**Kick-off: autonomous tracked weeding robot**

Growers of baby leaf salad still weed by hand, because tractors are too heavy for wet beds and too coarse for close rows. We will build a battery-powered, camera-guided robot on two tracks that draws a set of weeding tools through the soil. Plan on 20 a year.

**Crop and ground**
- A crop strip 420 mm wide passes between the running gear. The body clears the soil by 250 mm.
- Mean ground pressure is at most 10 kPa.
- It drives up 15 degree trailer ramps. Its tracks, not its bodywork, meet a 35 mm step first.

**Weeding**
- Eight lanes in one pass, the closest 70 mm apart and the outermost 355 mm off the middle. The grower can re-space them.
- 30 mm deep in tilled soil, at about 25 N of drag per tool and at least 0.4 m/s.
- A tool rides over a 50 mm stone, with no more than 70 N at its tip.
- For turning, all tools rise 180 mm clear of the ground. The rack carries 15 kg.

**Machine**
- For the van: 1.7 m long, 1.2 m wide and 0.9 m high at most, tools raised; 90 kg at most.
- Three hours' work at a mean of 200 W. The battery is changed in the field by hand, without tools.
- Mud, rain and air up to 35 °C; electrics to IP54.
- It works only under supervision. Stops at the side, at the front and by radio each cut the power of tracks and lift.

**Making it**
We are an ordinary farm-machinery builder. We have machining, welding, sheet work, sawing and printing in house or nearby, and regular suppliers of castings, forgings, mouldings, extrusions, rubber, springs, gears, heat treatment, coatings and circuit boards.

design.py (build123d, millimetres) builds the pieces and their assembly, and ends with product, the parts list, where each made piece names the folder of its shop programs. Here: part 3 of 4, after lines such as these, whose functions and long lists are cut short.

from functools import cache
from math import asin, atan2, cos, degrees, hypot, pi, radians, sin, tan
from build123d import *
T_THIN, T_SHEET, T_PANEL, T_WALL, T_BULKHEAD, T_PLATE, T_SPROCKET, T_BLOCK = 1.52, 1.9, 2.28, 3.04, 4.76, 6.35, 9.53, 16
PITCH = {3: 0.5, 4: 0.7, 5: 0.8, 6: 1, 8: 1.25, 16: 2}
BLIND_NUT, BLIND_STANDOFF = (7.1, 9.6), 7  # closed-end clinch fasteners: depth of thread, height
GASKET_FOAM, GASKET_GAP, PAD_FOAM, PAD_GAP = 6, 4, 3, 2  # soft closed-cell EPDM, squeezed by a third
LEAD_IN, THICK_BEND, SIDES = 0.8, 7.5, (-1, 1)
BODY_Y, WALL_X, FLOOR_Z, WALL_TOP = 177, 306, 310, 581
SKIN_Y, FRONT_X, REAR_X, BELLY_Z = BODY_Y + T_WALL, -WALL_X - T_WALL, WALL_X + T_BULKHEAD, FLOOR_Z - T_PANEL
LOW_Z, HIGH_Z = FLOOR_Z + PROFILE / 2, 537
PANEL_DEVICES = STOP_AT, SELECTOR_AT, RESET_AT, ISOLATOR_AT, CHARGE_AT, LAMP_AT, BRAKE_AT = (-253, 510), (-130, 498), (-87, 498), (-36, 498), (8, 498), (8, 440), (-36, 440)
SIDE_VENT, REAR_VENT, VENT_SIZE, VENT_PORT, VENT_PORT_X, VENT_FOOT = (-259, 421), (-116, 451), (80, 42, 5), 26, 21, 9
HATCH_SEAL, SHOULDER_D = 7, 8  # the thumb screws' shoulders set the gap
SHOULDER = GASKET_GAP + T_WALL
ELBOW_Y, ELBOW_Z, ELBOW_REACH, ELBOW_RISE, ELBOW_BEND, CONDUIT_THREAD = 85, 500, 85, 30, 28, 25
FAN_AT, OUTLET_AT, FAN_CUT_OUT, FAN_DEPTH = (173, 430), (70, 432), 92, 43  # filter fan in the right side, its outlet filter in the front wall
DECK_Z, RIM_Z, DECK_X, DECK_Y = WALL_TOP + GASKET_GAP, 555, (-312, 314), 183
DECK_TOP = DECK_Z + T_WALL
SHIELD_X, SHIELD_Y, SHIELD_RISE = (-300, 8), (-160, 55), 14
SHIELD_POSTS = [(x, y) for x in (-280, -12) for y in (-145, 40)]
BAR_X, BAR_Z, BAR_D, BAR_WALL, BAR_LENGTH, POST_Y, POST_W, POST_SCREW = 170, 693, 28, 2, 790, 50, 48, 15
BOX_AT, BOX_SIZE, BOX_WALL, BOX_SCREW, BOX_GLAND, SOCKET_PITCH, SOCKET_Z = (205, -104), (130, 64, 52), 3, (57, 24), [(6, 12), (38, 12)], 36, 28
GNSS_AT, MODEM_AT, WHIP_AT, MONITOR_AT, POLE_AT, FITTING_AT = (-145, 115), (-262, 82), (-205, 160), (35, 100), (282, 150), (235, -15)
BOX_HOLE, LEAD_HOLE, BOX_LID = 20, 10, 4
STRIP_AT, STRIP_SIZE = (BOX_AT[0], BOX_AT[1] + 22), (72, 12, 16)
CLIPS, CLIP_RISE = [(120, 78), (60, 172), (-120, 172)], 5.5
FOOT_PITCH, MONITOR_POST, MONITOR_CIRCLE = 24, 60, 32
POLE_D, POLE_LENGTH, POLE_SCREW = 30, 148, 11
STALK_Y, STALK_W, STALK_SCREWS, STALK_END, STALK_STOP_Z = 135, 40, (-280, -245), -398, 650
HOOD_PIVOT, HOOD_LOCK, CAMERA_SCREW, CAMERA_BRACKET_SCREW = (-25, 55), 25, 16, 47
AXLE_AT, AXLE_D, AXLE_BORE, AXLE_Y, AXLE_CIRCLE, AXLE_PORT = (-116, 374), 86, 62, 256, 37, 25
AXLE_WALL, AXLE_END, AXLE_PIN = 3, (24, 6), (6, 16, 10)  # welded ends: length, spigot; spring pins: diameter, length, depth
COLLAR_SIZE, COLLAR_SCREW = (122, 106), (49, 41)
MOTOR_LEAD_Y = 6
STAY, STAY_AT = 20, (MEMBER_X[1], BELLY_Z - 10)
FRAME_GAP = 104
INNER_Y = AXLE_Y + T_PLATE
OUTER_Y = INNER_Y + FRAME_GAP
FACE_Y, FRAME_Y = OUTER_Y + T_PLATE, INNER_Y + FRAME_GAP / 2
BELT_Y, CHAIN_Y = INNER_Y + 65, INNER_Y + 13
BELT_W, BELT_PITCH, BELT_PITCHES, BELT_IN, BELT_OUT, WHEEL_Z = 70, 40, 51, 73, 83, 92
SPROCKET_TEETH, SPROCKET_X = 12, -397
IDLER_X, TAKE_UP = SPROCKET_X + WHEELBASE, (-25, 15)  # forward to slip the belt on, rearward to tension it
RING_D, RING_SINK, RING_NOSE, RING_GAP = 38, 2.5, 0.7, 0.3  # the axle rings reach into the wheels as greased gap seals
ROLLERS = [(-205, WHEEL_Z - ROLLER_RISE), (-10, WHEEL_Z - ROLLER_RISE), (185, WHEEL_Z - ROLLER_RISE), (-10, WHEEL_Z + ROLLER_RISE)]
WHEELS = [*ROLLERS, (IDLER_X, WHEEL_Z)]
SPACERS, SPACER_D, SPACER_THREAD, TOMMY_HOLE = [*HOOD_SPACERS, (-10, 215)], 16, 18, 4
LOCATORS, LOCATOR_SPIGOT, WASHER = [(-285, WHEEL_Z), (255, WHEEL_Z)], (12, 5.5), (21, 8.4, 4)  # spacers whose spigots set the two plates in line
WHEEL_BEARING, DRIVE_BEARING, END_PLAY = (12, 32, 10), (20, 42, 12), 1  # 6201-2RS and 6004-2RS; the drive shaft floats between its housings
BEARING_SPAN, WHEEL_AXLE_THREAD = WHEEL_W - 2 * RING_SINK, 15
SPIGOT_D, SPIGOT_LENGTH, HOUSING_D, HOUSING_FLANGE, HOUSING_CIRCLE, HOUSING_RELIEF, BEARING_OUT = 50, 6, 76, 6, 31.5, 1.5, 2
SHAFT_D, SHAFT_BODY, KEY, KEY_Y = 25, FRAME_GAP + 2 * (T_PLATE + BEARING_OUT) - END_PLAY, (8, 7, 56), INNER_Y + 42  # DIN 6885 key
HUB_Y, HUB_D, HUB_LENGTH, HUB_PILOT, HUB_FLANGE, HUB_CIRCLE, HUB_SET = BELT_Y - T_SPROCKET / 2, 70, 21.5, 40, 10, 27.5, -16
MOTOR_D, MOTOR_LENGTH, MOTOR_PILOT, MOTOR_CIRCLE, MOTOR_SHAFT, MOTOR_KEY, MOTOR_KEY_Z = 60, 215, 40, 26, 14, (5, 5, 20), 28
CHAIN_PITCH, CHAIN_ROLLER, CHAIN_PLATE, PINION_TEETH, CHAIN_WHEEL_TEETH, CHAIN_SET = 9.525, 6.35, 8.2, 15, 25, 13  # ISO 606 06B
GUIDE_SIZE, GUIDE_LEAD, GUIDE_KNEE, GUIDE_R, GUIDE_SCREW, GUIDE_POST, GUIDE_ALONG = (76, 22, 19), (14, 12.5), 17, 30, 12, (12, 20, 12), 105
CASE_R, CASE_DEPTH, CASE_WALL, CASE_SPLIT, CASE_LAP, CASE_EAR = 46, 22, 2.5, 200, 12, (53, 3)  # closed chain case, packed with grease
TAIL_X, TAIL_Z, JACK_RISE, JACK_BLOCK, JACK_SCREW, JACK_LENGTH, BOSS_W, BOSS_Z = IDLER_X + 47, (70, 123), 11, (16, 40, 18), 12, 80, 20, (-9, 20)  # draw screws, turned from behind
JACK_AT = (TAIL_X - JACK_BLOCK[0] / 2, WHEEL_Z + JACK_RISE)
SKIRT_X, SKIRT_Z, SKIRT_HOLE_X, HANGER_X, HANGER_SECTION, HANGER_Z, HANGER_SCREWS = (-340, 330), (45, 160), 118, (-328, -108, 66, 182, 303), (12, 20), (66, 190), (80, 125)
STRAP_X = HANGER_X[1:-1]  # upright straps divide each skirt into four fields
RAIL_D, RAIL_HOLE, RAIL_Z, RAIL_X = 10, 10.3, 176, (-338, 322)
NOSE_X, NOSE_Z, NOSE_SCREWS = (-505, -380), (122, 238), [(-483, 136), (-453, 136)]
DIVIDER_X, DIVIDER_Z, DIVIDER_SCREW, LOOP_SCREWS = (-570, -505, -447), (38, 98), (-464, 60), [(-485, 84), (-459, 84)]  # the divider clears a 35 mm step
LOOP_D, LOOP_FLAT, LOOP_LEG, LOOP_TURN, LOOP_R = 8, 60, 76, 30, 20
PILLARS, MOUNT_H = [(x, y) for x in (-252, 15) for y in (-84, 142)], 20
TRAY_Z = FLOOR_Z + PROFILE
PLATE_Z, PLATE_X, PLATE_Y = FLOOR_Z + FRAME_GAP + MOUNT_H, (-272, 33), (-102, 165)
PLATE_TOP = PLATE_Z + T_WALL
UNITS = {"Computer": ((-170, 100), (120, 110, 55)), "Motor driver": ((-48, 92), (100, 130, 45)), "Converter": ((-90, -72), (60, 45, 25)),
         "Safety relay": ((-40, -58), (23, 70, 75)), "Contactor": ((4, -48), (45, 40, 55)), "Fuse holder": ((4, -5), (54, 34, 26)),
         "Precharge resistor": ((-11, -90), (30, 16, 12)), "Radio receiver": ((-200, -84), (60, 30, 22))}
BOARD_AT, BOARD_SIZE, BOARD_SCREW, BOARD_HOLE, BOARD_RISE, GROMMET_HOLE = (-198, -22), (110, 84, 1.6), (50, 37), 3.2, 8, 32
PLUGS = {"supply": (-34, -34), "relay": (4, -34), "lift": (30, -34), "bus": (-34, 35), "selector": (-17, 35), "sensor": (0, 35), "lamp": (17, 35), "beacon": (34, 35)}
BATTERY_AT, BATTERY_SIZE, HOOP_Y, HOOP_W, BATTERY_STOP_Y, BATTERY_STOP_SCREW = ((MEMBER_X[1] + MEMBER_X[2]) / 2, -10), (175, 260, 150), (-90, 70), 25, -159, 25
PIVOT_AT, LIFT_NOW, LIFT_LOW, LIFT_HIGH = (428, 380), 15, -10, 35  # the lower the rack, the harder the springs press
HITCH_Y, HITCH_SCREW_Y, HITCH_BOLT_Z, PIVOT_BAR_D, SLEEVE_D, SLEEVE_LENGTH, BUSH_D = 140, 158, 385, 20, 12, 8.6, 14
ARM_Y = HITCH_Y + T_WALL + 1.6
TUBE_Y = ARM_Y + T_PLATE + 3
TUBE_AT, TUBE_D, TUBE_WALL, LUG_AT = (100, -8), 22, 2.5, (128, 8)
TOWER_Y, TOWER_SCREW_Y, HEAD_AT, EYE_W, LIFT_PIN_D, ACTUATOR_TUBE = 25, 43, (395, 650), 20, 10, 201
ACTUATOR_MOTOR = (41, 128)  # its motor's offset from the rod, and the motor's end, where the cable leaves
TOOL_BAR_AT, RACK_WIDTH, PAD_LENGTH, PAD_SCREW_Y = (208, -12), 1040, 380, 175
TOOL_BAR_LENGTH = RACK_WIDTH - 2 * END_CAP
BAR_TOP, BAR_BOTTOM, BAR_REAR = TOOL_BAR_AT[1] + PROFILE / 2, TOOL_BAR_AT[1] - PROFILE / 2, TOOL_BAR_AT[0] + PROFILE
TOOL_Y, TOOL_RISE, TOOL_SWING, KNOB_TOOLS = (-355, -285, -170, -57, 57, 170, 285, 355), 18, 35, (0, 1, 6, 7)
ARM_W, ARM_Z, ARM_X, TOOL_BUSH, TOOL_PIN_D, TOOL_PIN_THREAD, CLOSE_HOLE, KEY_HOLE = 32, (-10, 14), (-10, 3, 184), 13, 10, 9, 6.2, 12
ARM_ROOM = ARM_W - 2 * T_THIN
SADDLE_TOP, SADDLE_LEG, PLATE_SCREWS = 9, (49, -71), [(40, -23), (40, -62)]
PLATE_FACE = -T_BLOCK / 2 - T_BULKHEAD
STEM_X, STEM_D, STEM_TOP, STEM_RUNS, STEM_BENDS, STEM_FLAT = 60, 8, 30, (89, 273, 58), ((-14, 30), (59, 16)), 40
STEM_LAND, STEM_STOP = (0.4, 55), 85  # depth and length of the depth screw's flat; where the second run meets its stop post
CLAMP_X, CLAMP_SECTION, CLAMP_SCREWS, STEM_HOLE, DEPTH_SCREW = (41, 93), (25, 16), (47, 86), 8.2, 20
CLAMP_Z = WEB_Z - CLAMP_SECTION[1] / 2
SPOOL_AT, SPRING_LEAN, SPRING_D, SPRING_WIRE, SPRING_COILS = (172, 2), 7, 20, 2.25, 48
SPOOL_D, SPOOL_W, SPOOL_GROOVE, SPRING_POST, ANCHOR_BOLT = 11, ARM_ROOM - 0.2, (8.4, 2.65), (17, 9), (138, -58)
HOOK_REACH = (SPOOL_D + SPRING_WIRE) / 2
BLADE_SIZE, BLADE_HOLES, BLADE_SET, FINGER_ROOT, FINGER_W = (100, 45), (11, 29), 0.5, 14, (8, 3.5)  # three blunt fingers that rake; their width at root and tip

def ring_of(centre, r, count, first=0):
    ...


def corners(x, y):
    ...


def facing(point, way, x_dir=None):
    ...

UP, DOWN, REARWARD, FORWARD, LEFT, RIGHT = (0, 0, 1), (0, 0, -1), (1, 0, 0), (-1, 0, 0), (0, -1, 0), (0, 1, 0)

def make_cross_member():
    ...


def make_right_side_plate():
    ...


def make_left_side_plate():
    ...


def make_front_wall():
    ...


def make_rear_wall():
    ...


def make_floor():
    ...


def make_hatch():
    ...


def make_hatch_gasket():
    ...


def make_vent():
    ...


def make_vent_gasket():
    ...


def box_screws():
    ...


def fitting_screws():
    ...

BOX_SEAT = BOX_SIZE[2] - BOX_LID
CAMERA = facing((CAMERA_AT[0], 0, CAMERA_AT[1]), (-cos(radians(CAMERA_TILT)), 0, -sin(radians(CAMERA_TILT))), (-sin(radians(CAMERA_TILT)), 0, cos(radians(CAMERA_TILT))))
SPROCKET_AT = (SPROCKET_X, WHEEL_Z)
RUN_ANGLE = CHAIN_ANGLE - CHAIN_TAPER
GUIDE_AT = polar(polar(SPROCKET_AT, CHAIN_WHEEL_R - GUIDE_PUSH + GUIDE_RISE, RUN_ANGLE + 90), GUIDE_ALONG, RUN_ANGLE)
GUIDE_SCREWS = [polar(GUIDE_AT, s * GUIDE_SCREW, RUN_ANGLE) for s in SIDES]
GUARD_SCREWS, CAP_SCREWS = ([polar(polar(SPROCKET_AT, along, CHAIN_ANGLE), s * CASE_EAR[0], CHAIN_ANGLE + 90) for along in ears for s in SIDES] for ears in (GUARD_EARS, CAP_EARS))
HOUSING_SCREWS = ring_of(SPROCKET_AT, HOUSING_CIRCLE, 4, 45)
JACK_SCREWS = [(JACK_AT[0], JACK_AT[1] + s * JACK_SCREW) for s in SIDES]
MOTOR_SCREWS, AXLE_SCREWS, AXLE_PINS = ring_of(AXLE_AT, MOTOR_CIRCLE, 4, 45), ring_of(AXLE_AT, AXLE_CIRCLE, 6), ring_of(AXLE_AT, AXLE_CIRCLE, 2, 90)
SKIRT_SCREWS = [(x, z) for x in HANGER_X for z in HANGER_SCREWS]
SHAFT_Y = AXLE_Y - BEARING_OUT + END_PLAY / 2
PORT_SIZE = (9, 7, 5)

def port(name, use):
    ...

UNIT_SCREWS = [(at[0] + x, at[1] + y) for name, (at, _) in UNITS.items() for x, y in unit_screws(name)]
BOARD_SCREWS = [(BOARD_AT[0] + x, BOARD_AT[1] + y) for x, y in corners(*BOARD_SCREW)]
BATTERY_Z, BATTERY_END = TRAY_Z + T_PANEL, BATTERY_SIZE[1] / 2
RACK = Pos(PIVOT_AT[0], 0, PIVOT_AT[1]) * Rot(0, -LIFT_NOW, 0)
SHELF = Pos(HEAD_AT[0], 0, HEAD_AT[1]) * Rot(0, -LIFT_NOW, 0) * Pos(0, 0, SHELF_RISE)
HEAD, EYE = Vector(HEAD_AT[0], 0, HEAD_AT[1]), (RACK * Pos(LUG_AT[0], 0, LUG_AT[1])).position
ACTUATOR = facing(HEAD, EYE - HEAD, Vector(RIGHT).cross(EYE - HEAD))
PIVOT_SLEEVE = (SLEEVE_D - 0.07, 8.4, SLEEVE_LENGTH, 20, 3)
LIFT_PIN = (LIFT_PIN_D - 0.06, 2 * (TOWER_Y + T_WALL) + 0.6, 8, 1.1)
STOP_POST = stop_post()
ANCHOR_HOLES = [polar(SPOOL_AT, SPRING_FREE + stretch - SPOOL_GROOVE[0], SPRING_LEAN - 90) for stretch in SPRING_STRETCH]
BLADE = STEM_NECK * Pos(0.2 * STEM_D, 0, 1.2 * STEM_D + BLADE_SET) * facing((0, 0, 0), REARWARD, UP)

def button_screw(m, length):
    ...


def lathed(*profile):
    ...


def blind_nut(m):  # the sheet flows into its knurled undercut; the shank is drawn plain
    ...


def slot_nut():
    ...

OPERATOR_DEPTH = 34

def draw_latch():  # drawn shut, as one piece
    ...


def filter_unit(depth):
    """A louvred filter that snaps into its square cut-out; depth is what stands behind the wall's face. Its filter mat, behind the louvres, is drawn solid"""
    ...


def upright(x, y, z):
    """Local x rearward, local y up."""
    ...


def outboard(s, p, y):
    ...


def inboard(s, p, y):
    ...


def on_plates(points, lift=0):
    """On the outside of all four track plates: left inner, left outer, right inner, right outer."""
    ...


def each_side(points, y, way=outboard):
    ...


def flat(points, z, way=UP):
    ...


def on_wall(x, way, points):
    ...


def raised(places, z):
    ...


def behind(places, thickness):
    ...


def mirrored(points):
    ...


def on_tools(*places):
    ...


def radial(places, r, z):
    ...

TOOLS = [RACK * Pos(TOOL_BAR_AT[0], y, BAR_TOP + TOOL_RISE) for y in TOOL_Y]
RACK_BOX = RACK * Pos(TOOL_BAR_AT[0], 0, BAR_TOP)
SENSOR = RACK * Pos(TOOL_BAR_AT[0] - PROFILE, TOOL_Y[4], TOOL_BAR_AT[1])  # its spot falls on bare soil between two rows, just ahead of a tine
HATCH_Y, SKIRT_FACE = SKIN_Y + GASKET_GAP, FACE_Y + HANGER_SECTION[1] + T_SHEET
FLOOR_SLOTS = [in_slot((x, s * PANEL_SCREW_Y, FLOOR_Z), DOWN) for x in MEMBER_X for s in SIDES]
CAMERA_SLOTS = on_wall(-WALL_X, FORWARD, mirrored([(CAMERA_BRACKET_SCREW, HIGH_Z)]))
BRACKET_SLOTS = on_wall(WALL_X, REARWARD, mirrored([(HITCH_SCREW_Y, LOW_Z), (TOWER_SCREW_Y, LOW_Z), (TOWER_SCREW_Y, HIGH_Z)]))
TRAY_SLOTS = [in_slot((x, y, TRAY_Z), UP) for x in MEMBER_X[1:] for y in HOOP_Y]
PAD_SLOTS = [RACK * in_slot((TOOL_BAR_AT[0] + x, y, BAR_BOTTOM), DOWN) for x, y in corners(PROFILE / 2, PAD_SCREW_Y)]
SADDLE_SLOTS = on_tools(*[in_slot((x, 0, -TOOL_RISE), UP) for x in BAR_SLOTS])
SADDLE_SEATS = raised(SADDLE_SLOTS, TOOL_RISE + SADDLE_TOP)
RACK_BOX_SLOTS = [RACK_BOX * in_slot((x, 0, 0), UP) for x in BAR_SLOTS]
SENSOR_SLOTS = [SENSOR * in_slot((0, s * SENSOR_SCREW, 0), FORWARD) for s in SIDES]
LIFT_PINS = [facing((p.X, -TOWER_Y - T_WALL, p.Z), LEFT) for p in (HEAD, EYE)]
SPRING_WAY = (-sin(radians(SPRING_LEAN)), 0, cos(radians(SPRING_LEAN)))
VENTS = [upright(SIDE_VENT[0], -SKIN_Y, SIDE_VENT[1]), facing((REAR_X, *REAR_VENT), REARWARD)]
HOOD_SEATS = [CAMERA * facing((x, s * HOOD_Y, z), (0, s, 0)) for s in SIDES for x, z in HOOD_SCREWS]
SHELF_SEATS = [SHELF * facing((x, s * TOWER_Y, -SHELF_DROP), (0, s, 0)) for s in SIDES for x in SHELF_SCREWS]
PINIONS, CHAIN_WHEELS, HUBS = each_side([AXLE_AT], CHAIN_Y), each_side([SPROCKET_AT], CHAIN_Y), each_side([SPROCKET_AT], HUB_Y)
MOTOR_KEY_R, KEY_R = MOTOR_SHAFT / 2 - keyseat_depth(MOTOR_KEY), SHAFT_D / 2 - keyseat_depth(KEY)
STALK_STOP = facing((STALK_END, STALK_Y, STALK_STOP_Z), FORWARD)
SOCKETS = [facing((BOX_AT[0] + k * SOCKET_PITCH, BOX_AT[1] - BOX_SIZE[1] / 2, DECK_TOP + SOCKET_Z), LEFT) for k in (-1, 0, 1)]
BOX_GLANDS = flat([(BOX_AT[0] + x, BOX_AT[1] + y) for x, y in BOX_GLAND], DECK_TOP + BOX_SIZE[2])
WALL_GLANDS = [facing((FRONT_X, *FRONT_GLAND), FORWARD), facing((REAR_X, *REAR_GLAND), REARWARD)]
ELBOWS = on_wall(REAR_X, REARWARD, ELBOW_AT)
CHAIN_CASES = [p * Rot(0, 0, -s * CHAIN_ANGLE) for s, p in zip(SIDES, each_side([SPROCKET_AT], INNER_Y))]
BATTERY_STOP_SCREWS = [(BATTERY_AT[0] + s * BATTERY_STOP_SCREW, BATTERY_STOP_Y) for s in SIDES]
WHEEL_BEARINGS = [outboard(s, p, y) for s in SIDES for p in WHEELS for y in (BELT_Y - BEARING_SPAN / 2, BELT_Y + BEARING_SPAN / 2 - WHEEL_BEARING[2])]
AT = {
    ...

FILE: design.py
    "Gland nut": behind(WALL_GLANDS[:1], T_WALL) + behind(WALL_GLANDS[1:], T_BULKHEAD) + behind(BOX_GLANDS, BOX_LID) + flat([WHIP_AT], DECK_Z, DOWN),
    "Conduit elbow": ELBOWS,
    "Conduit fitting": flat([FITTING_AT], DECK_TOP),
    "Conduit nut": behind(ELBOWS, T_BULKHEAD) + flat([FITTING_AT], DECK_Z, DOWN),
    "Axle tube": [upright(AXLE_AT[0], 0, AXLE_AT[1])],
    "Axle end": each_side([AXLE_AT], AXLE_Y),
    "Axle pin": each_side(AXLE_PINS, AXLE_Y - AXLE_PIN[2]),
    "Cable seal": flat([(AXLE_AT[0], 0)], AXLE_AT[1] + AXLE_D / 2 + 1),
    "Axle collar": [upright(AXLE_AT[0], y, AXLE_AT[1]) for y in (-SKIN_Y, SKIN_Y + T_BLOCK)],
    "Collar screw, thread lock": each_side([(AXLE_AT[0] + x, AXLE_AT[1] + z) for x, z in corners(*COLLAR_SCREW)], BODY_Y, inboard),
    "Collar set screw, thread lock": flat([(AXLE_AT[0], s * (SKIN_Y + T_BLOCK / 2)) for s in SIDES], AXLE_AT[1] + AXLE_D / 2 + 10),
    "Stay bar": [upright(STAY_AT[0], AXLE_Y, STAY_AT[1])],
    "Stay bar screw, thread lock": raised(FLOOR_SLOTS[2:4], T_PANEL + STAY),
    # Track units, left then right
    "Inner track plate": [upright(0, s * (AXLE_Y + T_PLATE / 2), 0) for s in SIDES],
    "Outer track plate": [upright(0, s * (OUTER_Y + T_PLATE / 2), 0) for s in SIDES],
    "Axle tube screw, thread lock": each_side(AXLE_SCREWS, INNER_Y),
    "Stay end screw, thread lock": each_side([STAY_AT], INNER_Y),
    "Frame spacer": each_side(SPACERS, INNER_Y) + flat(PILLARS, FLOOR_Z),
    "Spacer screw, thread lock": on_plates(SPACERS),
    "Locating spacer": each_side(LOCATORS, FRAME_Y),
    "Locating washer": on_plates(LOCATORS),
    "Locating screw, thread lock": on_plates(LOCATORS, WASHER[2]),
    "Pillar screw, thread lock": flat(PILLARS, BELLY_Z, DOWN),
    "Leg hood": [upright(AXLE_AT[0], s * FRAME_Y, AXLE_AT[1]) for s in SIDES],
    "Gearmotor": each_side([AXLE_AT], AXLE_Y),
    "Gearmotor shaft": each_side([AXLE_AT], AXLE_Y),
    "Gearmotor screw, thread lock": each_side(MOTOR_SCREWS, INNER_Y),
    "Pinion key": [p * Pos(MOTOR_KEY_R, 0, MOTOR_KEY_Z) for p in each_side([AXLE_AT], AXLE_Y)],
    "Chain pinion": PINIONS,
    "Pinion set screw, thread lock": radial(PINIONS, MOTOR_KEY_R + MOTOR_KEY[1] + 6, CHAIN_SET),
    "Chain wheel": CHAIN_WHEELS,
    "Chain wheel set screw, thread lock": radial(CHAIN_WHEELS, KEY_R + KEY[1] + 6, CHAIN_SET),
    "Roller chain": [upright(SPROCKET_X, s * CHAIN_Y, WHEEL_Z) for s in SIDES],
    "Chain guide": [upright(GUIDE_AT[0], s * (INNER_Y + GUIDE_POST[1] - GUIDE_SIZE[2] / 2), GUIDE_AT[1]) * Rot(0, 0, RUN_ANGLE) for s in SIDES],
    "Guide post": each_side(GUIDE_SCREWS, INNER_Y),
    "Guide cover": [p * Rot(0, 0, s * RUN_ANGLE) for s, p in zip(SIDES, each_side([GUIDE_AT], AXLE_Y, inboard))],
    "Guide screw, nylon patch": raised(each_side(GUIDE_SCREWS, AXLE_Y, inboard), T_THIN),
    "Chain guard": CHAIN_CASES,
    "Chain cap": CHAIN_CASES,
    "Guard screw, thread lock": each_side(GUARD_SCREWS + CAP_SCREWS, INNER_Y + CASE_EAR[1]),
    "Drive shaft": each_side([SPROCKET_AT], SHAFT_Y),
    "Shaft key": [p * Pos(KEY_R, 0, 0) for p in each_side([SPROCKET_AT], KEY_Y)],
    "Sprocket hub": HUBS,
    "Hub set screw, thread lock": radial(HUBS, KEY_R + KEY[1] + 8, HUB_SET),
    "Track sprocket": HUBS,
    "Sprocket screw, thread lock": each_side(ring_of(SPROCKET_AT, HUB_CIRCLE, 4, 45), HUB_Y + T_SPROCKET),
    "Bearing housing": on_plates([SPROCKET_AT]),
    "Housing screw, thread lock": on_plates(HOUSING_SCREWS, HOUSING_FLANGE),
    "Drive bearing outer ring": on_plates([SPROCKET_AT], BEARING_OUT - END_PLAY / 2),
    "Drive bearing inner ring": on_plates([SPROCKET_AT], BEARING_OUT - END_PLAY / 2),
    "Mud washer": on_plates([SPROCKET_AT], -SPIGOT_LENGTH),
    "Track roller": each_side(ROLLERS, BELT_Y),
    "Idler wheel": each_side(WHEELS[-1:], BELT_Y),
    "Wheel bearing outer ring": WHEEL_BEARINGS,
    "Wheel bearing inner ring": WHEEL_BEARINGS,
    "Wheel axle": each_side(WHEELS, INNER_Y),
    "Axle ring": [way(s, p, BELT_Y + k * (BEARING_SPAN / 2 + RING_NOSE)) for s in SIDES for p in WHEELS for k, way in ((-1, inboard), (1, outboard))],
    "Roller screw, thread lock": on_plates(ROLLERS),
    "Tension boss": [upright(IDLER_X, p.position.Y, WHEEL_Z) for p in on_plates(WHEELS[-1:], JACK_BLOCK[2] / 2)],
    "Idler screw, nylon patch": on_plates(WHEELS[-1:], JACK_BLOCK[2]),
    "Tension block": on_plates([JACK_AT]),
    "Tension block screw, thread lock": on_plates(JACK_SCREWS, JACK_BLOCK[2]),
    "Jack screw": [p * facing((JACK_BLOCK[0] / 2, 0, 0), REARWARD) for p in on_plates([JACK_AT], JACK_BLOCK[2] / 2)],
    "Jack lock nut": [p * facing((-JACK_BLOCK[0] / 2, 0, 0), FORWARD) for p in on_plates([JACK_AT], JACK_BLOCK[2] / 2)],
    "Rubber track": [upright(SPROCKET_X, s * BELT_Y, WHEEL_Z) for s in SIDES],
    "Skirt hanger": [Pos(x, s * (FACE_Y + HANGER_SECTION[1] / 2), 0) for s in SIDES for x in HANGER_X],
    "Skirt": [upright(0, s * (SKIRT_FACE - T_SHEET / 2), 0) for s in SIDES],
    "Skirt strap": [upright(x, s * (SKIRT_FACE + T_THIN / 2), 0) for s in SIDES for x in STRAP_X],
    "Skirt screw, thread lock": [outboard(s, p, SKIRT_FACE + T_THIN * (p[0] in STRAP_X)) for s in SIDES for p in SKIRT_SCREWS],
    "Guard rail": [facing((RAIL_X[0], s * (FACE_Y + HANGER_SECTION[1] / 2), RAIL_Z), REARWARD) for s in SIDES],
    "Rail set screw, thread lock": flat([(x, s * (FACE_Y + HANGER_SECTION[1] / 2)) for s in SIDES for x in HANGER_X], RAIL_Z + RAIL_D / 2 + 8),
    "Nose bracket": [Pos(0, s * FRAME_Y, 0) for s in SIDES],
    "Nose screw, thread lock": on_plates(NOSE_SCREWS, T_PANEL),
    "Crop divider": [Pos(0, s * FRAME_Y, 0) for s in SIDES],
    "Divider screw, thread lock": on_plates([DIVIDER_SCREW], T_SHEET),
    "Divider loop": [Pos(DIVIDER_X[2], s * FRAME_Y, LOOP_SCREWS[0][1]) for s in SIDES],
    "Loop screw, thread lock": on_plates(LOOP_SCREWS, T_SHEET + 0.4 * LOOP_D),
    # Electrics
    "Rubber mount": flat(PILLARS, FLOOR_Z + FRAME_GAP),
    "Mount screw, thread lock": flat(PILLARS, PLATE_TOP),
    "Electronics plate": [Pos(0, 0, PLATE_Z)],
    **{name: flat([at], PLATE_TOP) for name, (at, _) in UNITS.items()},
    "Unit screw, thread lock": flat(UNIT_SCREWS, PLATE_Z, DOWN),
    "Board standoff": flat(BOARD_SCREWS, PLATE_Z),
    "Control board": flat([BOARD_AT], PLATE_Z + BOARD_RISE),
    "Board screw, nylon patch": flat(BOARD_SCREWS, PLATE_Z + BOARD_RISE + BOARD_SIZE[2]),
    "Grommet": flat([(AXLE_AT[0], 0)], PLATE_Z),
    "Battery tray": flat([BATTERY_AT], TRAY_Z),
    "Battery hoop": flat([(BATTERY_AT[0], y) for y in HOOP_Y], BATTERY_Z),
    "Battery pad": [facing((BATTERY_AT[0], BATTERY_AT[1] + BATTERY_END + PAD_GAP, TRAY_Z + 18), LEFT)],
    "Hoop screw, thread lock": raised(TRAY_SLOTS, 2 * T_PANEL),
    "Battery": flat([BATTERY_AT], BATTERY_Z),
    "Battery stop": flat([BATTERY_AT], BATTERY_Z),
    "Battery thumb screw": flat(BATTERY_STOP_SCREWS, BATTERY_Z + T_PANEL),
    "Tray clinch nut": flat(BATTERY_STOP_SCREWS, TRAY_Z, DOWN),
    # Deck and camera
    "Deck": [Pos(0, 0, DECK_Z)],
    "Deck gasket": [Pos(0, 0, DECK_Z - GASKET_FOAM)],
    "Shield standoff": flat(SHIELD_POSTS, DECK_Z),
    "Sun shield": [Pos(0, 0, DECK_Z + SHIELD_RISE)],
    "Shield screw, thread lock": flat(SHIELD_POSTS, DECK_Z + SHIELD_RISE + T_SHEET),
    "Bar post": [upright(BAR_X, s * POST_Y + T_BLOCK / 2, DECK_TOP) for s in SIDES],
    "Post screw, thread lock": flat([(BAR_X + x, y) for x, y in corners(POST_SCREW, POST_Y)], DECK_Z, DOWN),
    "Post set screw, thread lock": flat([(BAR_X, s * POST_Y) for s in SIDES], BAR_Z + BAR_D / 2 + 10),
    "Cross bar": [upright(BAR_X, 0, BAR_Z)],
    "Bar plug": each_side([(BAR_X, BAR_Z)], BAR_LENGTH / 2),
    "Junction box": flat([BOX_AT], DECK_TOP),
    "Box insert": flat(box_screws(), DECK_TOP, DOWN) + flat(box_screws(), DECK_TOP + BOX_SEAT),
    "Box lid": flat([BOX_AT], DECK_TOP + BOX_SEAT),
    "Lid screw, nylon patch": flat(box_screws(), DECK_TOP + BOX_SIZE[2]),
    "Accessory socket": SOCKETS,
    "Terminal strip": flat([STRIP_AT], DECK_TOP),
    "Pole grommet": flat([POLE_AT], DECK_Z),
    "Box grommet": flat([BOX_AT], DECK_Z),
    "Cable clip": flat(CLIPS, DECK_TOP),
    "Box gasket": flat([BOX_AT], DECK_TOP) + flat([BOX_AT], DECK_TOP + BOX_SEAT - PAD_FOAM),
    "GNSS antenna": flat([GNSS_AT], DECK_TOP),
    "Mobile antenna": flat([MODEM_AT], DECK_TOP),
    "Whip antenna": flat([WHIP_AT], DECK_TOP),
    "Monitor post": flat(ring_of(MONITOR_AT, MONITOR_CIRCLE, 3), DECK_TOP),
    "Monitor camera": flat([MONITOR_AT], DECK_TOP + MONITOR_POST),
    "Beacon pole": flat([POLE_AT], DECK_TOP),
    "Beacon": flat([POLE_AT], DECK_TOP + POLE_LENGTH),
    "Deck fitting screw, thread lock": flat(fitting_screws(), DECK_Z, DOWN),
    "Stop stalk": [Pos(0, STALK_Y, DECK_TOP)],

    "Stalk screw, thread lock": flat([(x, STALK_Y) for x in STALK_SCREWS], DECK_TOP + T_BULKHEAD),
    "Stalk clinch nut": flat([(x, STALK_Y) for x in STALK_SCREWS], DECK_Z, DOWN),
    "Camera bracket": [Pos(FRONT_X, 0, HIGH_Z)],
    "Camera bracket screw, thread lock": raised(CAMERA_SLOTS, T_WALL + T_PANEL),
    "Camera hood": [CAMERA],
    "Hood insert": HOOD_SEATS,
    "Hood screw, nylon patch": raised(HOOD_SEATS, T_PANEL),
    "Row camera": raised([CAMERA], 4),
    "Camera screw, thread lock": [CAMERA * facing((0, s * CAMERA_SCREW, 0), DOWN) for s in SIDES],
    # Lift
    **{name: [Location()] for name in ("Left hitch bracket", "Right hitch bracket", "Left tower cheek", "Right tower cheek")},
    "Bracket screw, thread lock": raised(BRACKET_SLOTS, T_BULKHEAD + T_WALL),
    "Hitch bolt": on_wall(REAR_X + T_WALL, REARWARD, mirrored([(HITCH_SCREW_Y, HITCH_BOLT_Z)])),
    "Hitch nut": on_wall(WALL_X, FORWARD, mirrored([(HITCH_SCREW_Y, HITCH_BOLT_Z)])),
    "Tower shelf": [SHELF],
    "Shelf screw, thread lock": raised(SHELF_SEATS, T_WALL + T_SHEET),
    "Shelf clinch nut": behind(SHELF_SEATS, 0),
    "Pivot bar": [upright(PIVOT_AT[0], HITCH_Y, PIVOT_AT[1])],
    "Pivot sleeve": each_side([PIVOT_AT], HITCH_Y + T_WALL + SLEEVE_LENGTH),
    "Pivot screw, thread lock": each_side([PIVOT_AT], HITCH_Y + T_WALL + SLEEVE_LENGTH + PIVOT_SLEEVE[4]),
    "Pivot bush": each_side([PIVOT_AT], ARM_Y, inboard),
    "Lift arm": [RACK * upright(0, s * (ARM_Y + T_PLATE / 2), 0) for s in SIDES],
    "Lift tube": [RACK * upright(TUBE_AT[0], 0, TUBE_AT[1])],
    "Lift tube plug": [RACK * p for p in each_side([TUBE_AT], TUBE_Y)],
    "Lift lug": [RACK * upright(TUBE_AT[0], s * (TOWER_Y + T_WALL / 2), TUBE_AT[1]) * Rot(0, 0, degrees(atan2(LUG_AT[1] - TUBE_AT[1], LUG_AT[0] - TUBE_AT[0]))) for s in SIDES],
    "Lift pad": [RACK * Pos(TOOL_BAR_AT[0], 0, BAR_BOTTOM - T_BULKHEAD)],
    "Pad screw, thread lock": raised(PAD_SLOTS, T_BULKHEAD),
    "Lift actuator": [ACTUATOR],
    "Rod wiper": raised([ACTUATOR], ACTUATOR_TUBE),
    "Actuator rod": raised([ACTUATOR], (EYE - HEAD).length),
    "Lift pin": LIFT_PINS,
    "Lift pin clip": behind(LIFT_PINS, LIFT_PIN[1] + 0.05),
    "Eye spacer": [outboard(s, (p.X, p.Z), EYE_W / 2 + 0.2) for p in (HEAD, EYE) for s in SIDES],
    # Rack
    "Tool bar": [RACK * upright(TOOL_BAR_AT[0], 0, TOOL_BAR_AT[1])],
    "Tool bar cap": [RACK * p for p in each_side([TOOL_BAR_AT], TOOL_BAR_LENGTH / 2)],
    "Rack slot nut": PAD_SLOTS + SADDLE_SLOTS + RACK_BOX_SLOTS + SENSOR_SLOTS,
    "Height sensor": [SENSOR],
    "Rack terminal box": [RACK_BOX],
    "Sensor screw, thread lock": raised(RACK_BOX_SLOTS + SENSOR_SLOTS, 3),
    "Tool arm": TOOLS,
    "Tine stem": TOOLS,
    "Tool saddle": on_tools(upright(0, 0, 0)),
    "Spring plate": on_tools(upright(0, -T_BLOCK / 2, 0)),
    "Saddle screw, thread lock": [p for k, p in enumerate(SADDLE_SEATS) if k % 2 or k // 2 not in KNOB_TOOLS],
    "Saddle knob": [SADDLE_SEATS[2 * k] for k in KNOB_TOOLS],
    "Spring plate screw, thread lock": on_tools(*[upright(x, PLATE_FACE, z) for x, z in PLATE_SCREWS]),
    "Spring anchor": on_tools(upright(0, PLATE_FACE, 0)),
    "Anchor screw, thread lock": on_tools(*[upright(x, PLATE_FACE - T_BULKHEAD, z) for x, z in (STOP_POST, ANCHOR_BOLT)]),
    "Anchor nut": on_tools(outboard(1, ANCHOR_BOLT, -T_BLOCK / 2)),
    "Spring post": on_tools(outboard(1, STOP_POST, -T_BLOCK / 2), outboard(1, ANCHOR_HOLES[0], PLATE_FACE)),
    "Spring post screw, nylon patch": on_tools(outboard(-1, ANCHOR_HOLES[0], T_BULKHEAD - PLATE_FACE)),
    "Tool pin": on_tools(facing((0, -ARM_ROOM / 2, 0), RIGHT)),
    "Tool pin screw, thread lock": on_tools(*each_side([(0, 0)], ARM_W / 2)),
    "Tool arm bush": on_tools(*each_side([(0, 0)], T_BLOCK / 2)),
    "Tool spring": on_tools(facing((ANCHOR_HOLES[0][0], 0, ANCHOR_HOLES[0][1]), SPRING_WAY, RIGHT) * Pos(0, 0, HOOK_REACH)),
    "Spring spool": on_tools(outboard(1, SPOOL_AT, -SPOOL_W / 2)),
    "Spring knob": on_tools(outboard(-1, SPOOL_AT, ARM_W / 2)),
    "Arm clinch nut": on_tools(outboard(1, SPOOL_AT, ARM_W / 2)),
    "Stem clamp": on_tools(Pos(0, 0, CLAMP_Z)),
    "Clamp screw, thread lock": on_tools(*[Pos(x, 0, ARM_Z[1]) for x in CLAMP_SCREWS]),
    "Depth screw, nylon patch": on_tools(outboard(-1, (STEM_X, CLAMP_Z - 2), STEM_D / 2 - STEM_LAND[0] + DEPTH_SCREW)),
    "Blade": on_tools(BLADE),
    "Blade screw": behind(on_tools(*[BLADE * Pos(x, 0, 0) for x in BLADE_HOLES]), 0.4 * STEM_D),
    "Blade nut": on_tools(*[BLADE * Pos(x, 0, T_PANEL) for x in BLADE_HOLES]),
}


def placed(name, shape):
    return [place * shape for place in AT[name]]


# ---------------------------------------------------------------- lists for the product
AL5052, AL6061, AL6063, ACETAL = "aluminium 5052-H32", "aluminium 6061-T6", "aluminium 6063-T6", "acetal (POM)"
S235, S355, CRMO, SS303, SS304, SS420 = "mild steel S235", "structural steel S355", "alloy steel 42CrMo4", "stainless steel 303", "stainless steel 304", "stainless steel 420"
GEARMOTOR = "brushless gearmotor 24 V 150 W 3000 rpm, 12 N m at the output, 22 N m peak, planetary gearbox 30:1, Hall sensors, magnetic encoder, spring-applied brake 1 N m, IP65"
LIFT_ACTUATOR = "linear actuator 24 V 60 W, 1000 N, 100 mm stroke, self-locking lead screw, potentiometer, limit switches, IP65"
BEARING_6004, BEARING_6201 = "sealed deep-groove ball bearing 6004-2RS, 20 x 42 x 12", "sealed deep-groove ball bearing 6201-2RS, 12 x 32 x 10"


def made(folder, material, finish):
    return {"folder": folder, "material": material, "finish": finish}


def standard(name):
    return {"bought": name, "finish": "stainless steel"}


def bought(name, finish, grams, *threads, **more):
    return {"bought": name, "finish": finish, "grams": grams, **({"threads": list(threads)} if threads else {}), **more}


def thread(d, z0, z1, at=(0, 0), male=False, pitch=None):
    return {"male": male, "d": d, "pitch": pitch or PITCH[d], "from": [*at, z0], "to": [*at, z1]}


def closed_nut(m):
    return bought(f"closed-end self-clinching nut M{m}", "stainless steel", 3, thread(m, -0.9, BLIND_NUT[0]), material="stainless steel")


def set_thread(r0, r1):
    return {"male": False, "d": 5, "pitch": PITCH[5], "from": [r1, 0, CHAIN_SET], "to": [r0, 0, CHAIN_SET]}


BARREL, CONDUIT_STUB = thread(22, 0, -16, male=True, pitch=1.5), thread(CONDUIT_THREAD, 0, -13, male=True, pitch=1.5)


def every(*names):
    return [f"{name}-{k + 1}" for name in names for k in range(len(AT[name]))]


def some(name, *numbers):
    return [f"{name}-{k}" for k in numbers]


def share(k, parts, *names):
    """The k-th of so many equal shares of each piece's copies."""
    return [c for name in names for n in [len(AT[name]) // parts] for c in every(name)[k * n:(k + 1) * n]]


def place_of(copy):
    name, _, number = copy.rpartition("-")
    return AT[name][int(number) - 1]


def vector(v):
    return [round(c, 5) + 0 for c in Vector(v)]


def put(copies, way=None, travel=60, then=None):
    if then:
        return [{"put": list(copies), "path": [vector(move) for move in (Vector(way) * travel, *then)]}]
    return [{"put": list(copies), **({"from": vector(way), "travel": travel} if way else {})}]


def fit(copies, travel=40, axis="z_dir", sense=1, then=None):
    """Steps that bring each copy in along its own axis, one step for each direction."""
    ways = {}
    for copy in copies:
        ways.setdefault(tuple(vector(getattr(Plane(place_of(copy)), axis) * sense)), []).append(copy)
    return [step for way, group in ways.items() for step in put(group, way, travel, then)]


def group(name, steps, way, travel):
    return [{"group": name, "steps": steps}, *put(["@" + name], way, travel)]


def pairs(a, b, how):
    """Joins each of the copies a to its share of the copies b."""
    return [[c, b[k * len(b) // len(a)], how] for k, c in enumerate(a)]


def hinge(name, on, at, **more):
    return {"name": name, "type": "hinge", "on": on, "moves": name, "at": vector(at), "axis": [0, -1, 0], **more}


SIDE_NAMES, WHEEL_NAMES = ("left", "right"), ("front roller", "middle roller", "rear roller", "top roller", "idler")
WHEEL_COPIES = [*share(0, 2, "Track roller", "Idler wheel"), *share(1, 2, "Track roller", "Idler wheel")]
WHEEL_BODIES = [f"{side} {wheel}" for side in SIDE_NAMES for wheel in WHEEL_NAMES]
TOOL_BODIES = [f"tool arm {k + 1}" for k in range(len(TOOL_Y))]
SIDE_PLATES = ("Left side plate", "Right side plate")
BEDDED = [(["Front wall", "Rear wall", "Floor screw, thread lock", "Pillar screw, thread lock", "Stay bar"], ["Floor"]), (["Frame screw, thread lock"], SIDE_PLATES), (["Axle collar"], SIDE_PLATES), (["Axle collar"], ["Axle tube"]),
          (["Front wall screw, thread lock", "Camera bracket"], ["Front wall"]), (["Bar post", "Beacon pole", "Monitor post", "GNSS antenna", "Mobile antenna"], ["Deck"]),
          (["Rear wall screw, thread lock", "Left hitch bracket", "Right hitch bracket", "Left tower cheek", "Right tower cheek"], ["Rear wall"]), (["Stay bar screw, thread lock"], ["Stay bar"]), (["Camera bracket screw, thread lock"], ["Camera bracket"]),
          (["Hitch bolt"], ["Left hitch bracket", "Right hitch bracket"]), (["Bracket screw, thread lock"], [f"{side} {part}" for side in ("Left", "Right") for part in ("hitch bracket", "tower cheek", "tower cheek")])]
RACK_UP, RACK_REAR = Plane(RACK).z_dir, Plane(RACK).x_dir


def body_steps():
    def vent(k):
        return fit(share(k, 2, "Vent gasket"), 15) + group(f"vent {k + 1}", [*put(share(k, 2, "Vent")), *fit(share(k, 2, "Vent filter"), 10, sense=-1)], Plane(VENTS[k]).z_dir, 15)

    left = [*put(every("Left side plate")), *fit([*share(0, 2, "Latch clinch nut", "Vent clinch nut"), *every("Hatch clinch nut")], 10), *put(every("Hatch gasket"), LEFT),
            *fit([*every("Mode selector", "Reset button", "Isolator switch", "Charge socket", "Pilot lamp", "Brake release switch"), "Emergency stop button-1"], 40), *vent(0), *fit(["Vent screw, nylon patch-1", *every("Panel nut")[:7]], 35)]
    front = [*put(every("Front wall")), *fit(["Cable gland-1"], 15), *fit(["Gland nut-1"], 15)]
    rear = [*put(every("Rear wall")), *fit(["Vent clinch nut-2"], 10), *vent(1), *fit([*every("Conduit elbow"), "Cable gland-2"], 20), *fit(["Vent screw, nylon patch-2", "Gland nut-2", *some("Conduit nut", 1, 2)], 20)]
    return [
        *put(every("Right side plate")), *fit(share(1, 2, "Latch clinch nut"), 10), *put(every("Cross member"), LEFT), *fit(share(1, 2, "Frame screw, thread lock")), *put(every("Frame slot nut"), LEFT, 370),
        *group("battery tray", [*put(every("Battery tray")), *fit(every("Tray clinch nut", "Battery pad"), 10)], LEFT, 330), *put(every("Battery hoop"), LEFT, 280), *fit(every("Hoop screw, thread lock"), 20, then=[(0, -280, 0)]),
        *group("left side", left, LEFT, 60), *fit(share(0, 2, "Frame screw, thread lock")),
        *group("axle", [*put(every("Axle tube")), *fit(every("Axle end"), 15), *fit(every("Axle pin"), 15)], LEFT, 450), *fit(every("Cable seal"), 15), *put(["Axle collar-1"], LEFT, 90), *put(["Axle collar-2"], RIGHT, 90), *fit(every("Collar screw, thread lock", "Collar set screw, thread lock"), 25),
        *put(every("Floor"), DOWN), *fit(every("Floor screw, thread lock")), *put(every("Stay bar"), DOWN), *fit(every("Stay bar screw, thread lock")),
        *group("front wall", front, FORWARD, 60), *fit(every("Front wall screw, thread lock")), *group("rear wall", rear, REARWARD, 60), *fit(every("Rear wall screw, thread lock")),
        *put(every("Left hitch bracket", "Right hitch bracket", "Left tower cheek", "Right tower cheek"), REARWARD, 120), *fit(every("Bracket screw, thread lock", "Hitch bolt")),
        *fit(every("Hitch nut"), 60, then=[(0, 0, 280)]), *fit(every("Shelf clinch nut"), 10), *fit(every("Filter fan", "Outlet filter"), 50)]


def track_steps(k):
    side, s = SIDE_NAMES[k], SIDES[k]
    out, inward, count = (0, s, 0), (0, -s, 0), len(SPACERS)
    own, inner, outer = (lambda *names: share(k, 2, *names)), (lambda *names: share(2 * k, 4, *names)), (lambda *names: share(2 * k + 1, 4, *names))
    bearing = ("Drive bearing outer ring", "Drive bearing inner ring")
    plate = [*put(own("Inner track plate")), *put(own("Gearmotor", "Gearmotor shaft"), inward), *fit(own("Gearmotor screw, thread lock")),
             *put([*every("Frame spacer")[k * count:(k + 1) * count], *own("Locating spacer")], out), *fit(inner("Locating washer")), *fit(inner("Spacer screw, thread lock", "Locating screw, thread lock")),
             *fit(inner("Bearing housing"), 20), *fit(inner("Housing screw, thread lock"))]
    # Both bearings are pressed on by their inner rings, on the bench
    shaft = [*put(own("Drive shaft")), *put(own("Shaft key"), REARWARD, 10), *put(own("Chain wheel"), inward), *fit(own("Chain wheel set screw, thread lock"), 12), *put(own("Chain guard"), out, 140),
             *put(own("Sprocket hub"), out, 100), *fit(own("Hub set screw, thread lock"), 12), *put(own("Track sprocket"), out, 80), *fit(own("Sprocket screw, thread lock")), *fit(own("Mud washer"), 25), *fit(own(*bearing), 20)]
    steps = [*group(f"{side} inner plate", plate, out, 230),
             *fit(own("Axle tube screw, thread lock", "Stay end screw, thread lock")), *put(own("Pinion key"), REARWARD, 10), *put(own("Chain pinion"), out), *fit(own("Pinion set screw, thread lock"), 12),
             *group(f"{side} chain guide", [*put(own("Chain guide")), *fit(own("Guide post"), 25)], out, 60), *fit(own("Guide cover"), 10), *fit(own("Guide screw, nylon patch")),
             *group(f"{side} drive shaft", shaft, out, 60), *fit(inner("Guard screw, thread lock")), {"put": own("Roller chain"), "in_place": "threaded"},
             *put(own("Chain cap"), out, 110), *fit(outer("Guard screw, thread lock")), *put(own("Leg hood"), out, 110)]
    for w in range(k * len(WHEELS), (k + 1) * len(WHEELS)):
        near, far = (share(2 * w + j, 4 * len(WHEELS), "Wheel bearing outer ring", "Wheel bearing inner ring") for j in (0, 1))
        steps += group(WHEEL_BODIES[w], [*put([WHEEL_COPIES[w]]), *put(near, inward, 20), *put(far, out, 20), *fit(share(w, 2 * len(WHEELS), "Axle ring"), 15), *put([f"Wheel axle-{w + 1}"], inward, 80)], out, 60)
    return steps + [
        # The idler lies loose in the belt's loop while this is laid over sprocket and rollers, and is screwed on after it
        *fit(inner("Roller screw, thread lock")), {"put": own("Rubber track"), "in_place": "wound"}, *put(inner("Tension boss"), inward), *fit(inner("Idler screw, nylon patch")),
        *put(own("Outer track plate"), out), *fit(outer("Locating washer")), *put(outer("Tension boss"), out), *fit(outer("Spacer screw, thread lock", "Locating screw, thread lock", "Roller screw, thread lock", "Idler screw, nylon patch")),
        *fit(outer("Bearing housing"), 30), *fit(outer("Housing screw, thread lock"), 20),
        *fit(own("Tension block")), *fit(own("Tension block screw, thread lock")), *put(own("Jack lock nut"), UP, 30), *fit(own("Jack screw"), JACK_LENGTH + 5),
        *put(own("Crop divider"), FORWARD), *fit(own("Divider screw, thread lock"), 15), *put(own("Divider loop"), UP, 80), *fit(own("Loop screw, thread lock"), 15), *put(own("Nose bracket"), UP), *fit(own("Nose screw, thread lock"), 15),
        *put(own("Skirt hanger"), out), *put(own("Skirt"), out), *put(own("Skirt strap"), out), *fit(own("Skirt screw, thread lock")), *put(own("Guard rail"), REARWARD, 680), *fit(own("Rail set screw, thread lock"), 15)]


def electrics_steps():
    return [
        *put(every("Frame spacer")[-4:], UP, 280), *fit(every("Pillar screw, thread lock")), *fit(every("Rubber mount")),
        *group("electronics", [*put(every("Electronics plate")), *fit(every("Board standoff"), 12, sense=-1), *put(every("Grommet"), UP, 10), *put(every(*UNITS), UP), *fit(every("Unit screw, thread lock")),
                               *put(every("Control board"), UP), *fit(every("Board screw, nylon patch"))], UP, 170), *fit(every("Mount screw, thread lock")),
        *put(every("Battery"), LEFT, 320), *put(every("Battery stop"), LEFT), *fit(every("Battery thumb screw"), 15), *put(every("Hatch"), LEFT), *fit(every("Hatch thumb screw"), 15)]


def tool_steps(k):
    """Each tool is built on the bench, and set on the bar as one."""
    own = lambda *names: share(k, len(TOOL_Y), *names)
    arm = [*put(own("Tool arm")), *fit(own("Arm clinch nut"), 10), *put(own("Stem clamp", "Spring spool"), -RACK_UP, 30), *fit(own("Clamp screw, thread lock", "Spring knob"), 40)]
    tine = [*put(own("Tine stem")), *fit(own("Blade"), 20), *fit(own("Blade screw"), 15), *fit(own("Blade nut"), 10)]
    tool = [*put(own("Tool saddle")), *fit(own("Tool arm bush"), 15), *fit(own("Tool pin"), 35), *fit(own("Spring plate"), 10), *fit(own("Spring plate screw, thread lock", "Spring anchor"), 20),
            *fit(own("Anchor screw, thread lock", "Spring post screw, nylon patch"), 20), *fit(own("Spring post", "Anchor nut"), 15), *group(TOOL_BODIES[k], arm, RACK_UP, 50), *fit(own("Tool pin screw, thread lock"), 15),
            *put(own("Tool spring"), RACK_REAR), *group(f"tine {k + 1}", tine, -RACK_UP, 45), *fit(own("Depth screw, nylon patch"), 25)]
    return group(f"tool {k + 1}", tool, RACK_UP, 60)


def lift_steps():
    return [
        *put(every("Pivot bar"), DOWN, 90),
        *group("lift frame", [*put(every("Lift tube")), *put(["Lift lug-1"], LEFT, 140), *put(["Lift lug-2"], RIGHT, 140), *put(["Lift arm-1"], LEFT), *put(["Lift arm-2"], RIGHT), *put(every("Lift pad"), RACK_UP), *fit(every("Pivot bush", "Lift tube plug"), 20)], RACK_REAR, 120),
        *fit(every("Pivot sleeve"), 15), *fit(every("Pivot screw, thread lock")),
        *group("actuator", [*put(every("Lift actuator", "Actuator rod")), *fit(every("Rod wiper"), 130)], Plane(ACTUATOR).x_dir * -1, 140), *put(every("Eye spacer"), Plane(ACTUATOR).x_dir * -1, 40),
        *fit(every("Lift pin"), 65), *fit(every("Lift pin clip"), 15, "x_dir", -1), *put(every("Tower shelf"), RACK_UP, 40), *fit(every("Shelf screw, thread lock"), 15),
        *group("tool bar", [*put(every("Tool bar")), *put(every("Rack slot nut"), LEFT, TOOL_BAR_LENGTH), *put(every("Height sensor"), -RACK_REAR), *put(every("Rack terminal box"), RACK_UP),
                            *fit(every("Sensor screw, thread lock", "Tool bar cap"), 15)], RACK_UP, 40), *fit(every("Pad screw, thread lock"), 20),
        *[step for k in range(len(TOOL_Y)) for step in tool_steps(k)], *fit(every("Saddle screw, thread lock", "Saddle knob"), 45)]


def deck_steps():
    box = [*put(every("Junction box")), *fit(every("Box insert"), 12), *fit(every("Accessory socket"), 25), *fit(some("Panel nut", 8, 9, 10), 15)]
    lid = [*put(every("Box lid")), *put(["Box gasket-2"], DOWN), *fit(some("Cable gland", 3, 4), 25), *fit(some("Gland nut", 3, 4), 15)]
    monitor = [*put(every("Monitor camera")), *put(every("Monitor post"), DOWN, 15)]
    deck = [*put(every("Deck")), *fit(every("Shield standoff"), 15, sense=-1), *fit(every("Stalk clinch nut"), 10), *put(every("Deck gasket", "Pole grommet", "Box grommet"), DOWN, 40), *put([*every("Terminal strip", "Cable clip"), "Box gasket-1"], UP), *group("junction box", box, UP, 30), *group("monitor", monitor, UP, 30),
            *put(every("GNSS antenna", "Mobile antenna", "Whip antenna", "Beacon pole", "Bar post", "Conduit fitting", "Stop stalk", "Sun shield"), UP),
            *fit([*every("Deck fitting screw, thread lock", "Post screw, thread lock", "Stalk screw, thread lock", "Shield screw, thread lock", "Beacon"), "Gland nut-5", "Conduit nut-3", "Emergency stop button-2"], 40), *fit(["Panel nut-11"], 35),
            *group("box lid", lid, UP, 30), *fit(every("Lid screw, nylon patch"), 15), *put(every("Cross bar"), LEFT, 470), *fit(every("Post set screw, thread lock", "Bar plug"), 20)]
    hood = [*put(every("Camera hood")), *fit(every("Hood insert"), 12), *fit(every("Row camera"), 140), *fit(every("Camera screw, thread lock"), 15)]
    return [*put(every("Camera bracket"), FORWARD), *fit(every("Camera bracket screw, thread lock")), *group("deck", deck, UP, 40), *fit(every("Deck latch"), 15), *fit(every("Latch screw, thread lock"), 15),
            *group("camera", hood, UP, 120), *fit(every("Hood screw, nylon patch"), 15)]


def station(point, way=None, body="frame"):
    return (body, Vector(point), way and Vector(way))


def lead(d, finish, *stations):
    """A cable through stations or plain points; where no direction is given it follows its neighbours."""
    stations = [s if isinstance(s[0], str) else station(s) for s in stations]
    ways = [way or stations[k + 1][1] - stations[k - 1][1] for k, (_, _, way) in enumerate(stations)]
    return {"d": d, "finish": finish, "through": [[body, vector(p), vector(way.normalized())] for (body, p, _), way in zip(stations, ways)]}


def leaving(place, z=0, body="frame"):
    return station((place * Pos(0, 0, z)).position, Plane(place).z_dir, body)


def entering(place, z=0, body="frame"):
    return station((place * Pos(0, 0, z)).position, -Plane(place).z_dir, body)


def terminal(name, use):
    return AT[name][0] * port(name, use) * Pos(0, 0, PORT_SIZE[2])


def plug(name):
    return AT["Control board"][0] * Pos(*PLUGS[name], BOARD_SIZE[2])


def panel_back(at, x=0):
    return facing((at[0] + x, OPERATOR_DEPTH - SKIN_Y, at[1]), RIGHT)


def harness():
    red, black, grey, high = "red rubber", "black rubber", "grey rubber", WALL_TOP - 16
    pack = AT["Battery"][0] * facing((-70, -BATTERY_SIZE[1] / 2 - 7, 113), FORWARD)
    (front, rear), (box_x, box_y) = WALL_GLANDS, BOX_AT
    mouths = [p * facing((0, ELBOW_RISE, ELBOW_REACH), RIGHT) for p in ELBOWS]
    to_rack = [leaving(mouths[1]), station((412, 78, 528), (0.38, -0.13, 0.92)), station((510, 45, 601), (0.95, -0.3, 0), "lift"), station((615, 12, 562), (0.73, -0.22, -0.66), "lift"), entering(RACK_BOX * Pos(52, 0, 48), 0, "lift")]
    clips = [station((*p, DECK_TOP + CLIP_RISE), FORWARD) for p in CLIPS]
    under = lambda at, z=0: facing((*at, DECK_TOP + z), DOWN)
    pole = lambda x, way=UP: facing((box_x + x, STRIP_AT[1] - (way == LEFT) * STRIP_SIZE[1] / 2, DECK_TOP + STRIP_SIZE[2] - (way == LEFT) * 3), way)
    return [
        lead(5, red, leaving(pack * Pos(0, 4)), (60, -110, 458), (58, -40, 452), entering(terminal("Fuse holder", "pack"))),
        lead(5, black, leaving(pack * Pos(0, -4)), (72, -115, 448), (72, -25, 448), entering(terminal("Fuse holder", "minus"))),
        lead(6, black, leaving(panel_back(CHARGE_AT)), (34, -95, 492), (62, -35, 474), entering(terminal("Fuse holder", "charger"))),
        lead(5, red, leaving(terminal("Fuse holder", "out")), (-54, 0, 470), (-68, -30, 505), (-64, -100, 505), entering(panel_back(ISOLATOR_AT, -6))),
        lead(5, red, leaving(panel_back(ISOLATOR_AT, 6)), entering(terminal("Contactor", "in"))),
        lead(5, red, leaving(terminal("Contactor", "out")), entering(terminal("Motor driver", "plus"))),
        lead(5, black, leaving(terminal("Fuse holder", "return")), (27, 42, 451), entering(terminal("Motor driver", "minus"))),
        *[lead(7, black, leaving(terminal("Motor driver", side)), station((-88, MOTOR_LEAD_Y * s, 476), FORWARD), station((AXLE_AT[0], MOTOR_LEAD_Y * s, PLATE_TOP + 6), DOWN), station((AXLE_AT[0], MOTOR_LEAD_Y * s, AXLE_AT[1] + 30), DOWN),
               station((AXLE_AT[0], s * (AXLE_Y - MOTOR_LENGTH), AXLE_AT[1]), (0, s, 0))) for s, side in zip(SIDES, SIDE_NAMES)],
        lead(5, red, leaving(panel_back(ISOLATOR_AT)), (-58, -104, 496), (-60, -36, 490), (-52, -10, 464), entering(terminal("Fuse holder", "switched"))),
        lead(5, black, leaving(terminal("Fuse holder", "control")), entering(terminal("Converter", "in"))),
        lead(4, red, leaving(terminal("Converter", "out")), (-132, -20, 462), entering(terminal("Computer", "supply"))),
        lead(4, red, leaving(terminal("Converter", "board")), (-170, -82, 476), (-214, -68, 484), entering(plug("supply"))),
        lead(4, red, leaving(terminal("Converter", "relay")), (-52, -116, 447), entering(terminal("Safety relay", "supply"))),
        lead(4, grey, leaving(plug("bus")), entering(terminal("Computer", "board"))),
        lead(4, grey, leaving(terminal("Computer", "driver")), (-106, 10, 487), entering(terminal("Motor driver", "bus"))),
        lead(4, grey, leaving(panel_back(STOP_AT)), (-220, -112, 510), (-90, -118, 520), entering(terminal("Safety relay", "side stop"))),
        lead(4, grey, leaving(panel_back(RESET_AT)), entering(terminal("Safety relay", "reset"))),
        lead(4, grey, leaving(terminal("Safety relay", "coil")), (-20, -110, 464), entering(terminal("Contactor", "coil"))),
        lead(3, grey, leaving(terminal("Contactor", "mirror")), (6, -98, 470), (-18, -114, 474), entering(terminal("Safety relay", "feedback"))),
        lead(3, red, leaving(terminal("Precharge resistor", "leads")), (14, -118, 446), (46, -84, 452), entering(terminal("Contactor", "precharge"))),
        lead(4, grey, leaving(terminal("Safety relay", "torque off")), (-80, -16, 464), entering(terminal("Motor driver", "torque off"))),
        lead(3, grey, leaving(panel_back(BRAKE_AT)), (-70, -122, 458), (-93, -96, 467), (-93, -48, 466), entering(terminal("Motor driver", "brakes"))),
        lead(4, grey, leaving(terminal("Radio receiver", "stop")), (-138, -94, 466), (-100, -88, 475), entering(terminal("Safety relay", "radio stop"))),
        lead(3, red, leaving(terminal("Fuse holder", "fan")), (58, 30, 460), (66, 120, 445), (90, 150, 432), entering(facing((FAN_AT[0] - FAN_CUT_OUT / 2, 152, FAN_AT[1]), FORWARD))),
        lead(4, red, leaving(terminal("Safety relay", "lift")), (-160, -54, 492), entering(plug("relay"))),
        lead(4, grey, leaving(panel_back(SELECTOR_AT)), (-160, -70, 508), (-205, 0, 490), entering(plug("selector"))),
        lead(4, grey, leaving(panel_back(LAMP_AT)), (-20, -122, 462), (-110, -105, 478), (-165, -10, 484), entering(plug("lamp"))),
        lead(4, grey, leaving(under(POLE_AT, POLE_LENGTH - 12)), leaving(under(POLE_AT, -4)), (255, 135, high), (20, 60, high), (-140, 20, 510), entering(plug("beacon"))),
        lead(3, black, leaving(under(GNSS_AT)), (-122, 72, 552), (-128, -20, 552), (-186, -26, 530), (-196, 8, 496), entering(terminal("Computer", "GNSS"))),
        lead(3, black, leaving(under(MODEM_AT)), (-246, 40, 556), (-240, -22, 546), (-264, -12, 506), (-266, 62, 488), entering(terminal("Computer", "modem"))),
        lead(3, black, leaving(under(WHIP_AT, -8)), (-208, 125, 550), (-215, -30, 540), (-250, -70, 505), (-266, -88, 468), entering(terminal("Radio receiver", "antenna"))),
        lead(3, grey, leaving(terminal("Radio receiver", "data")), (-262, -56, 454), (-276, 20, 454), (-268, 108, 464), entering(terminal("Computer", "radio"))),
        lead(6, black, entering(CAMERA, 4), entering(CAMERA, -6), (-338, -22, 690), (-330, -64, 620), (-366, -68, 520), entering(front, 25), entering(front, -10), (-268, 20, 470), entering(terminal("Computer", "camera"))),
        lead(7, black, leaving(ACTUATOR * Pos(ACTUATOR_MOTOR[0], 0), ACTUATOR_MOTOR[1], "actuator"), station((441, 0, 494), DOWN, "actuator"), station((406, 0, 461), FORWARD), entering(rear, 25), entering(rear, -10), (274, 0, 500), (150, -2, 508), (-30, -10, 520), (-130, -40, 515), entering(plug("lift"))),
        lead(7, black, leaving(pole(6)), leaving(BOX_GLANDS[0], -8), leaving(BOX_GLANDS[0], 25), (215, -20, 735), (215, 60, 690), (205, 88, 615), clips[0], (56, 70, 604), entering(under(MONITOR_AT, MONITOR_POST))),
        lead(7, black, leaving(pole(30)), leaving(BOX_GLANDS[1], -8), leaving(BOX_GLANDS[1], 25), (255, -10, 720), (250, 80, 670), (215, 150, 600), *clips[1:], (-205, 178, 597), (-290, 150, 630), leaving(STALK_STOP, -OPERATOR_DEPTH)),
        *[lead(3, grey, entering(socket, -16), entering(pole(k * 28, LEFT))) for k, socket in zip((-1, 0, 1), SOCKETS)],
        lead(5, black, leaving(pole(-7, LEFT)), leaving(under((box_x - 3, box_y))), (165, -95, high - 4), (20, -10, high), (-130, 0, 530), (-160, 14, 492), entering(terminal("Computer", "deck"))),
        lead(4, grey, leaving(pole(7, LEFT)), leaving(under((box_x + 3, box_y))), (180, -115, high - 4), (20, -125, high), (-28, -122, 525), entering(terminal("Safety relay", "top stop"))),
        lead(9, grey, leaving(plug("sensor")), (-160, 6, 508), (20, 40, 510), station((240, ELBOW_Y - 6, 510), REARWARD), station((276, ELBOW_Y, 474), DOWN), station((276, ELBOW_Y, 424), DOWN), leaving(ELBOWS[1], -13), leaving(ELBOWS[1], ELBOW_REACH - ELBOW_BEND), *to_rack),
        lead(4, black, leaving(RACK_BOX * facing((30, 10, 22), FORWARD), 0, "lift"), leaving(RACK_BOX * facing((-18, 12, 16), FORWARD), 0, "lift"), entering(SENSOR * facing((-14, -12, 22), LEFT), 0, "lift")),
        lead(26, "#8b99a6 plastic", *to_rack),
        lead(26, "#d8d6d0 plastic", leaving(AT["Conduit fitting"][0], 36), (316, -50, 700), entering(mouths[0])),
    ]


if __name__ == "__main__":
    assembly = Compound(children=[
        *placed("Right side plate", make_right_side_plate()),  # Right side plate
        *placed("Left side plate", make_left_side_plate()),  # Left side plate
        *placed("Cross member", make_cross_member()),  # Cross member
        *placed("Frame screw, thread lock", button_screw(8, 20)),  # Frame screw, thread lock
        *placed("Frame slot nut", slot_nut()),  # Frame slot nut
        *placed("Floor", make_floor()),  # Floor
        *placed("Floor screw, thread lock", button_screw(6, 10)),  # Floor screw, thread lock
        *placed("Front wall", make_front_wall()),  # Front wall
        *placed("Front wall screw, thread lock", button_screw(6, 10)),  # Front wall screw, thread lock
        *placed("Rear wall", make_rear_wall()),  # Rear wall
        *placed("Rear wall screw, thread lock", button_screw(6, 12)),  # Rear wall screw, thread lock
        *placed("Hatch gasket", make_hatch_gasket()),  # Hatch gasket
        *placed("Hatch", make_hatch()),  # Hatch
        *placed("Hatch thumb screw", lathed((0, -SHOULDER - 8), (2.5, -SHOULDER - 8), (2.5, -SHOULDER), (SHOULDER_D / 2, -SHOULDER), (SHOULDER_D / 2, 0), (8, 0), (8, 4, 0.8), (0, 4))),  # Hatch thumb screw
        *placed("Hatch clinch nut", blind_nut(5)),  # Hatch clinch nut
        *placed("Vent gasket", make_vent_gasket()),  # Vent gasket
        *placed("Vent", make_vent()),  # Vent
        *placed("Vent filter", lathed((0, -2), (VENT_PORT / 2 - 1.6, -2), (VENT_PORT / 2 - 1.6, 2), (0, 2))),  # Vent filter
        *placed("Vent screw, nylon patch", button_screw(5, 16)),  # Vent screw, nylon patch
        *placed("Vent clinch nut", blind_nut(5)),  # Vent clinch nut
        *placed("Filter fan", filter_unit(FAN_DEPTH)),  # Filter fan
        *placed("Outlet filter", filter_unit(12)),  # Outlet filter
        *placed("Deck latch", draw_latch()),  # Deck latch
        *placed("Latch screw, thread lock", button_screw(4, 8)),  # Latch screw, thread lock
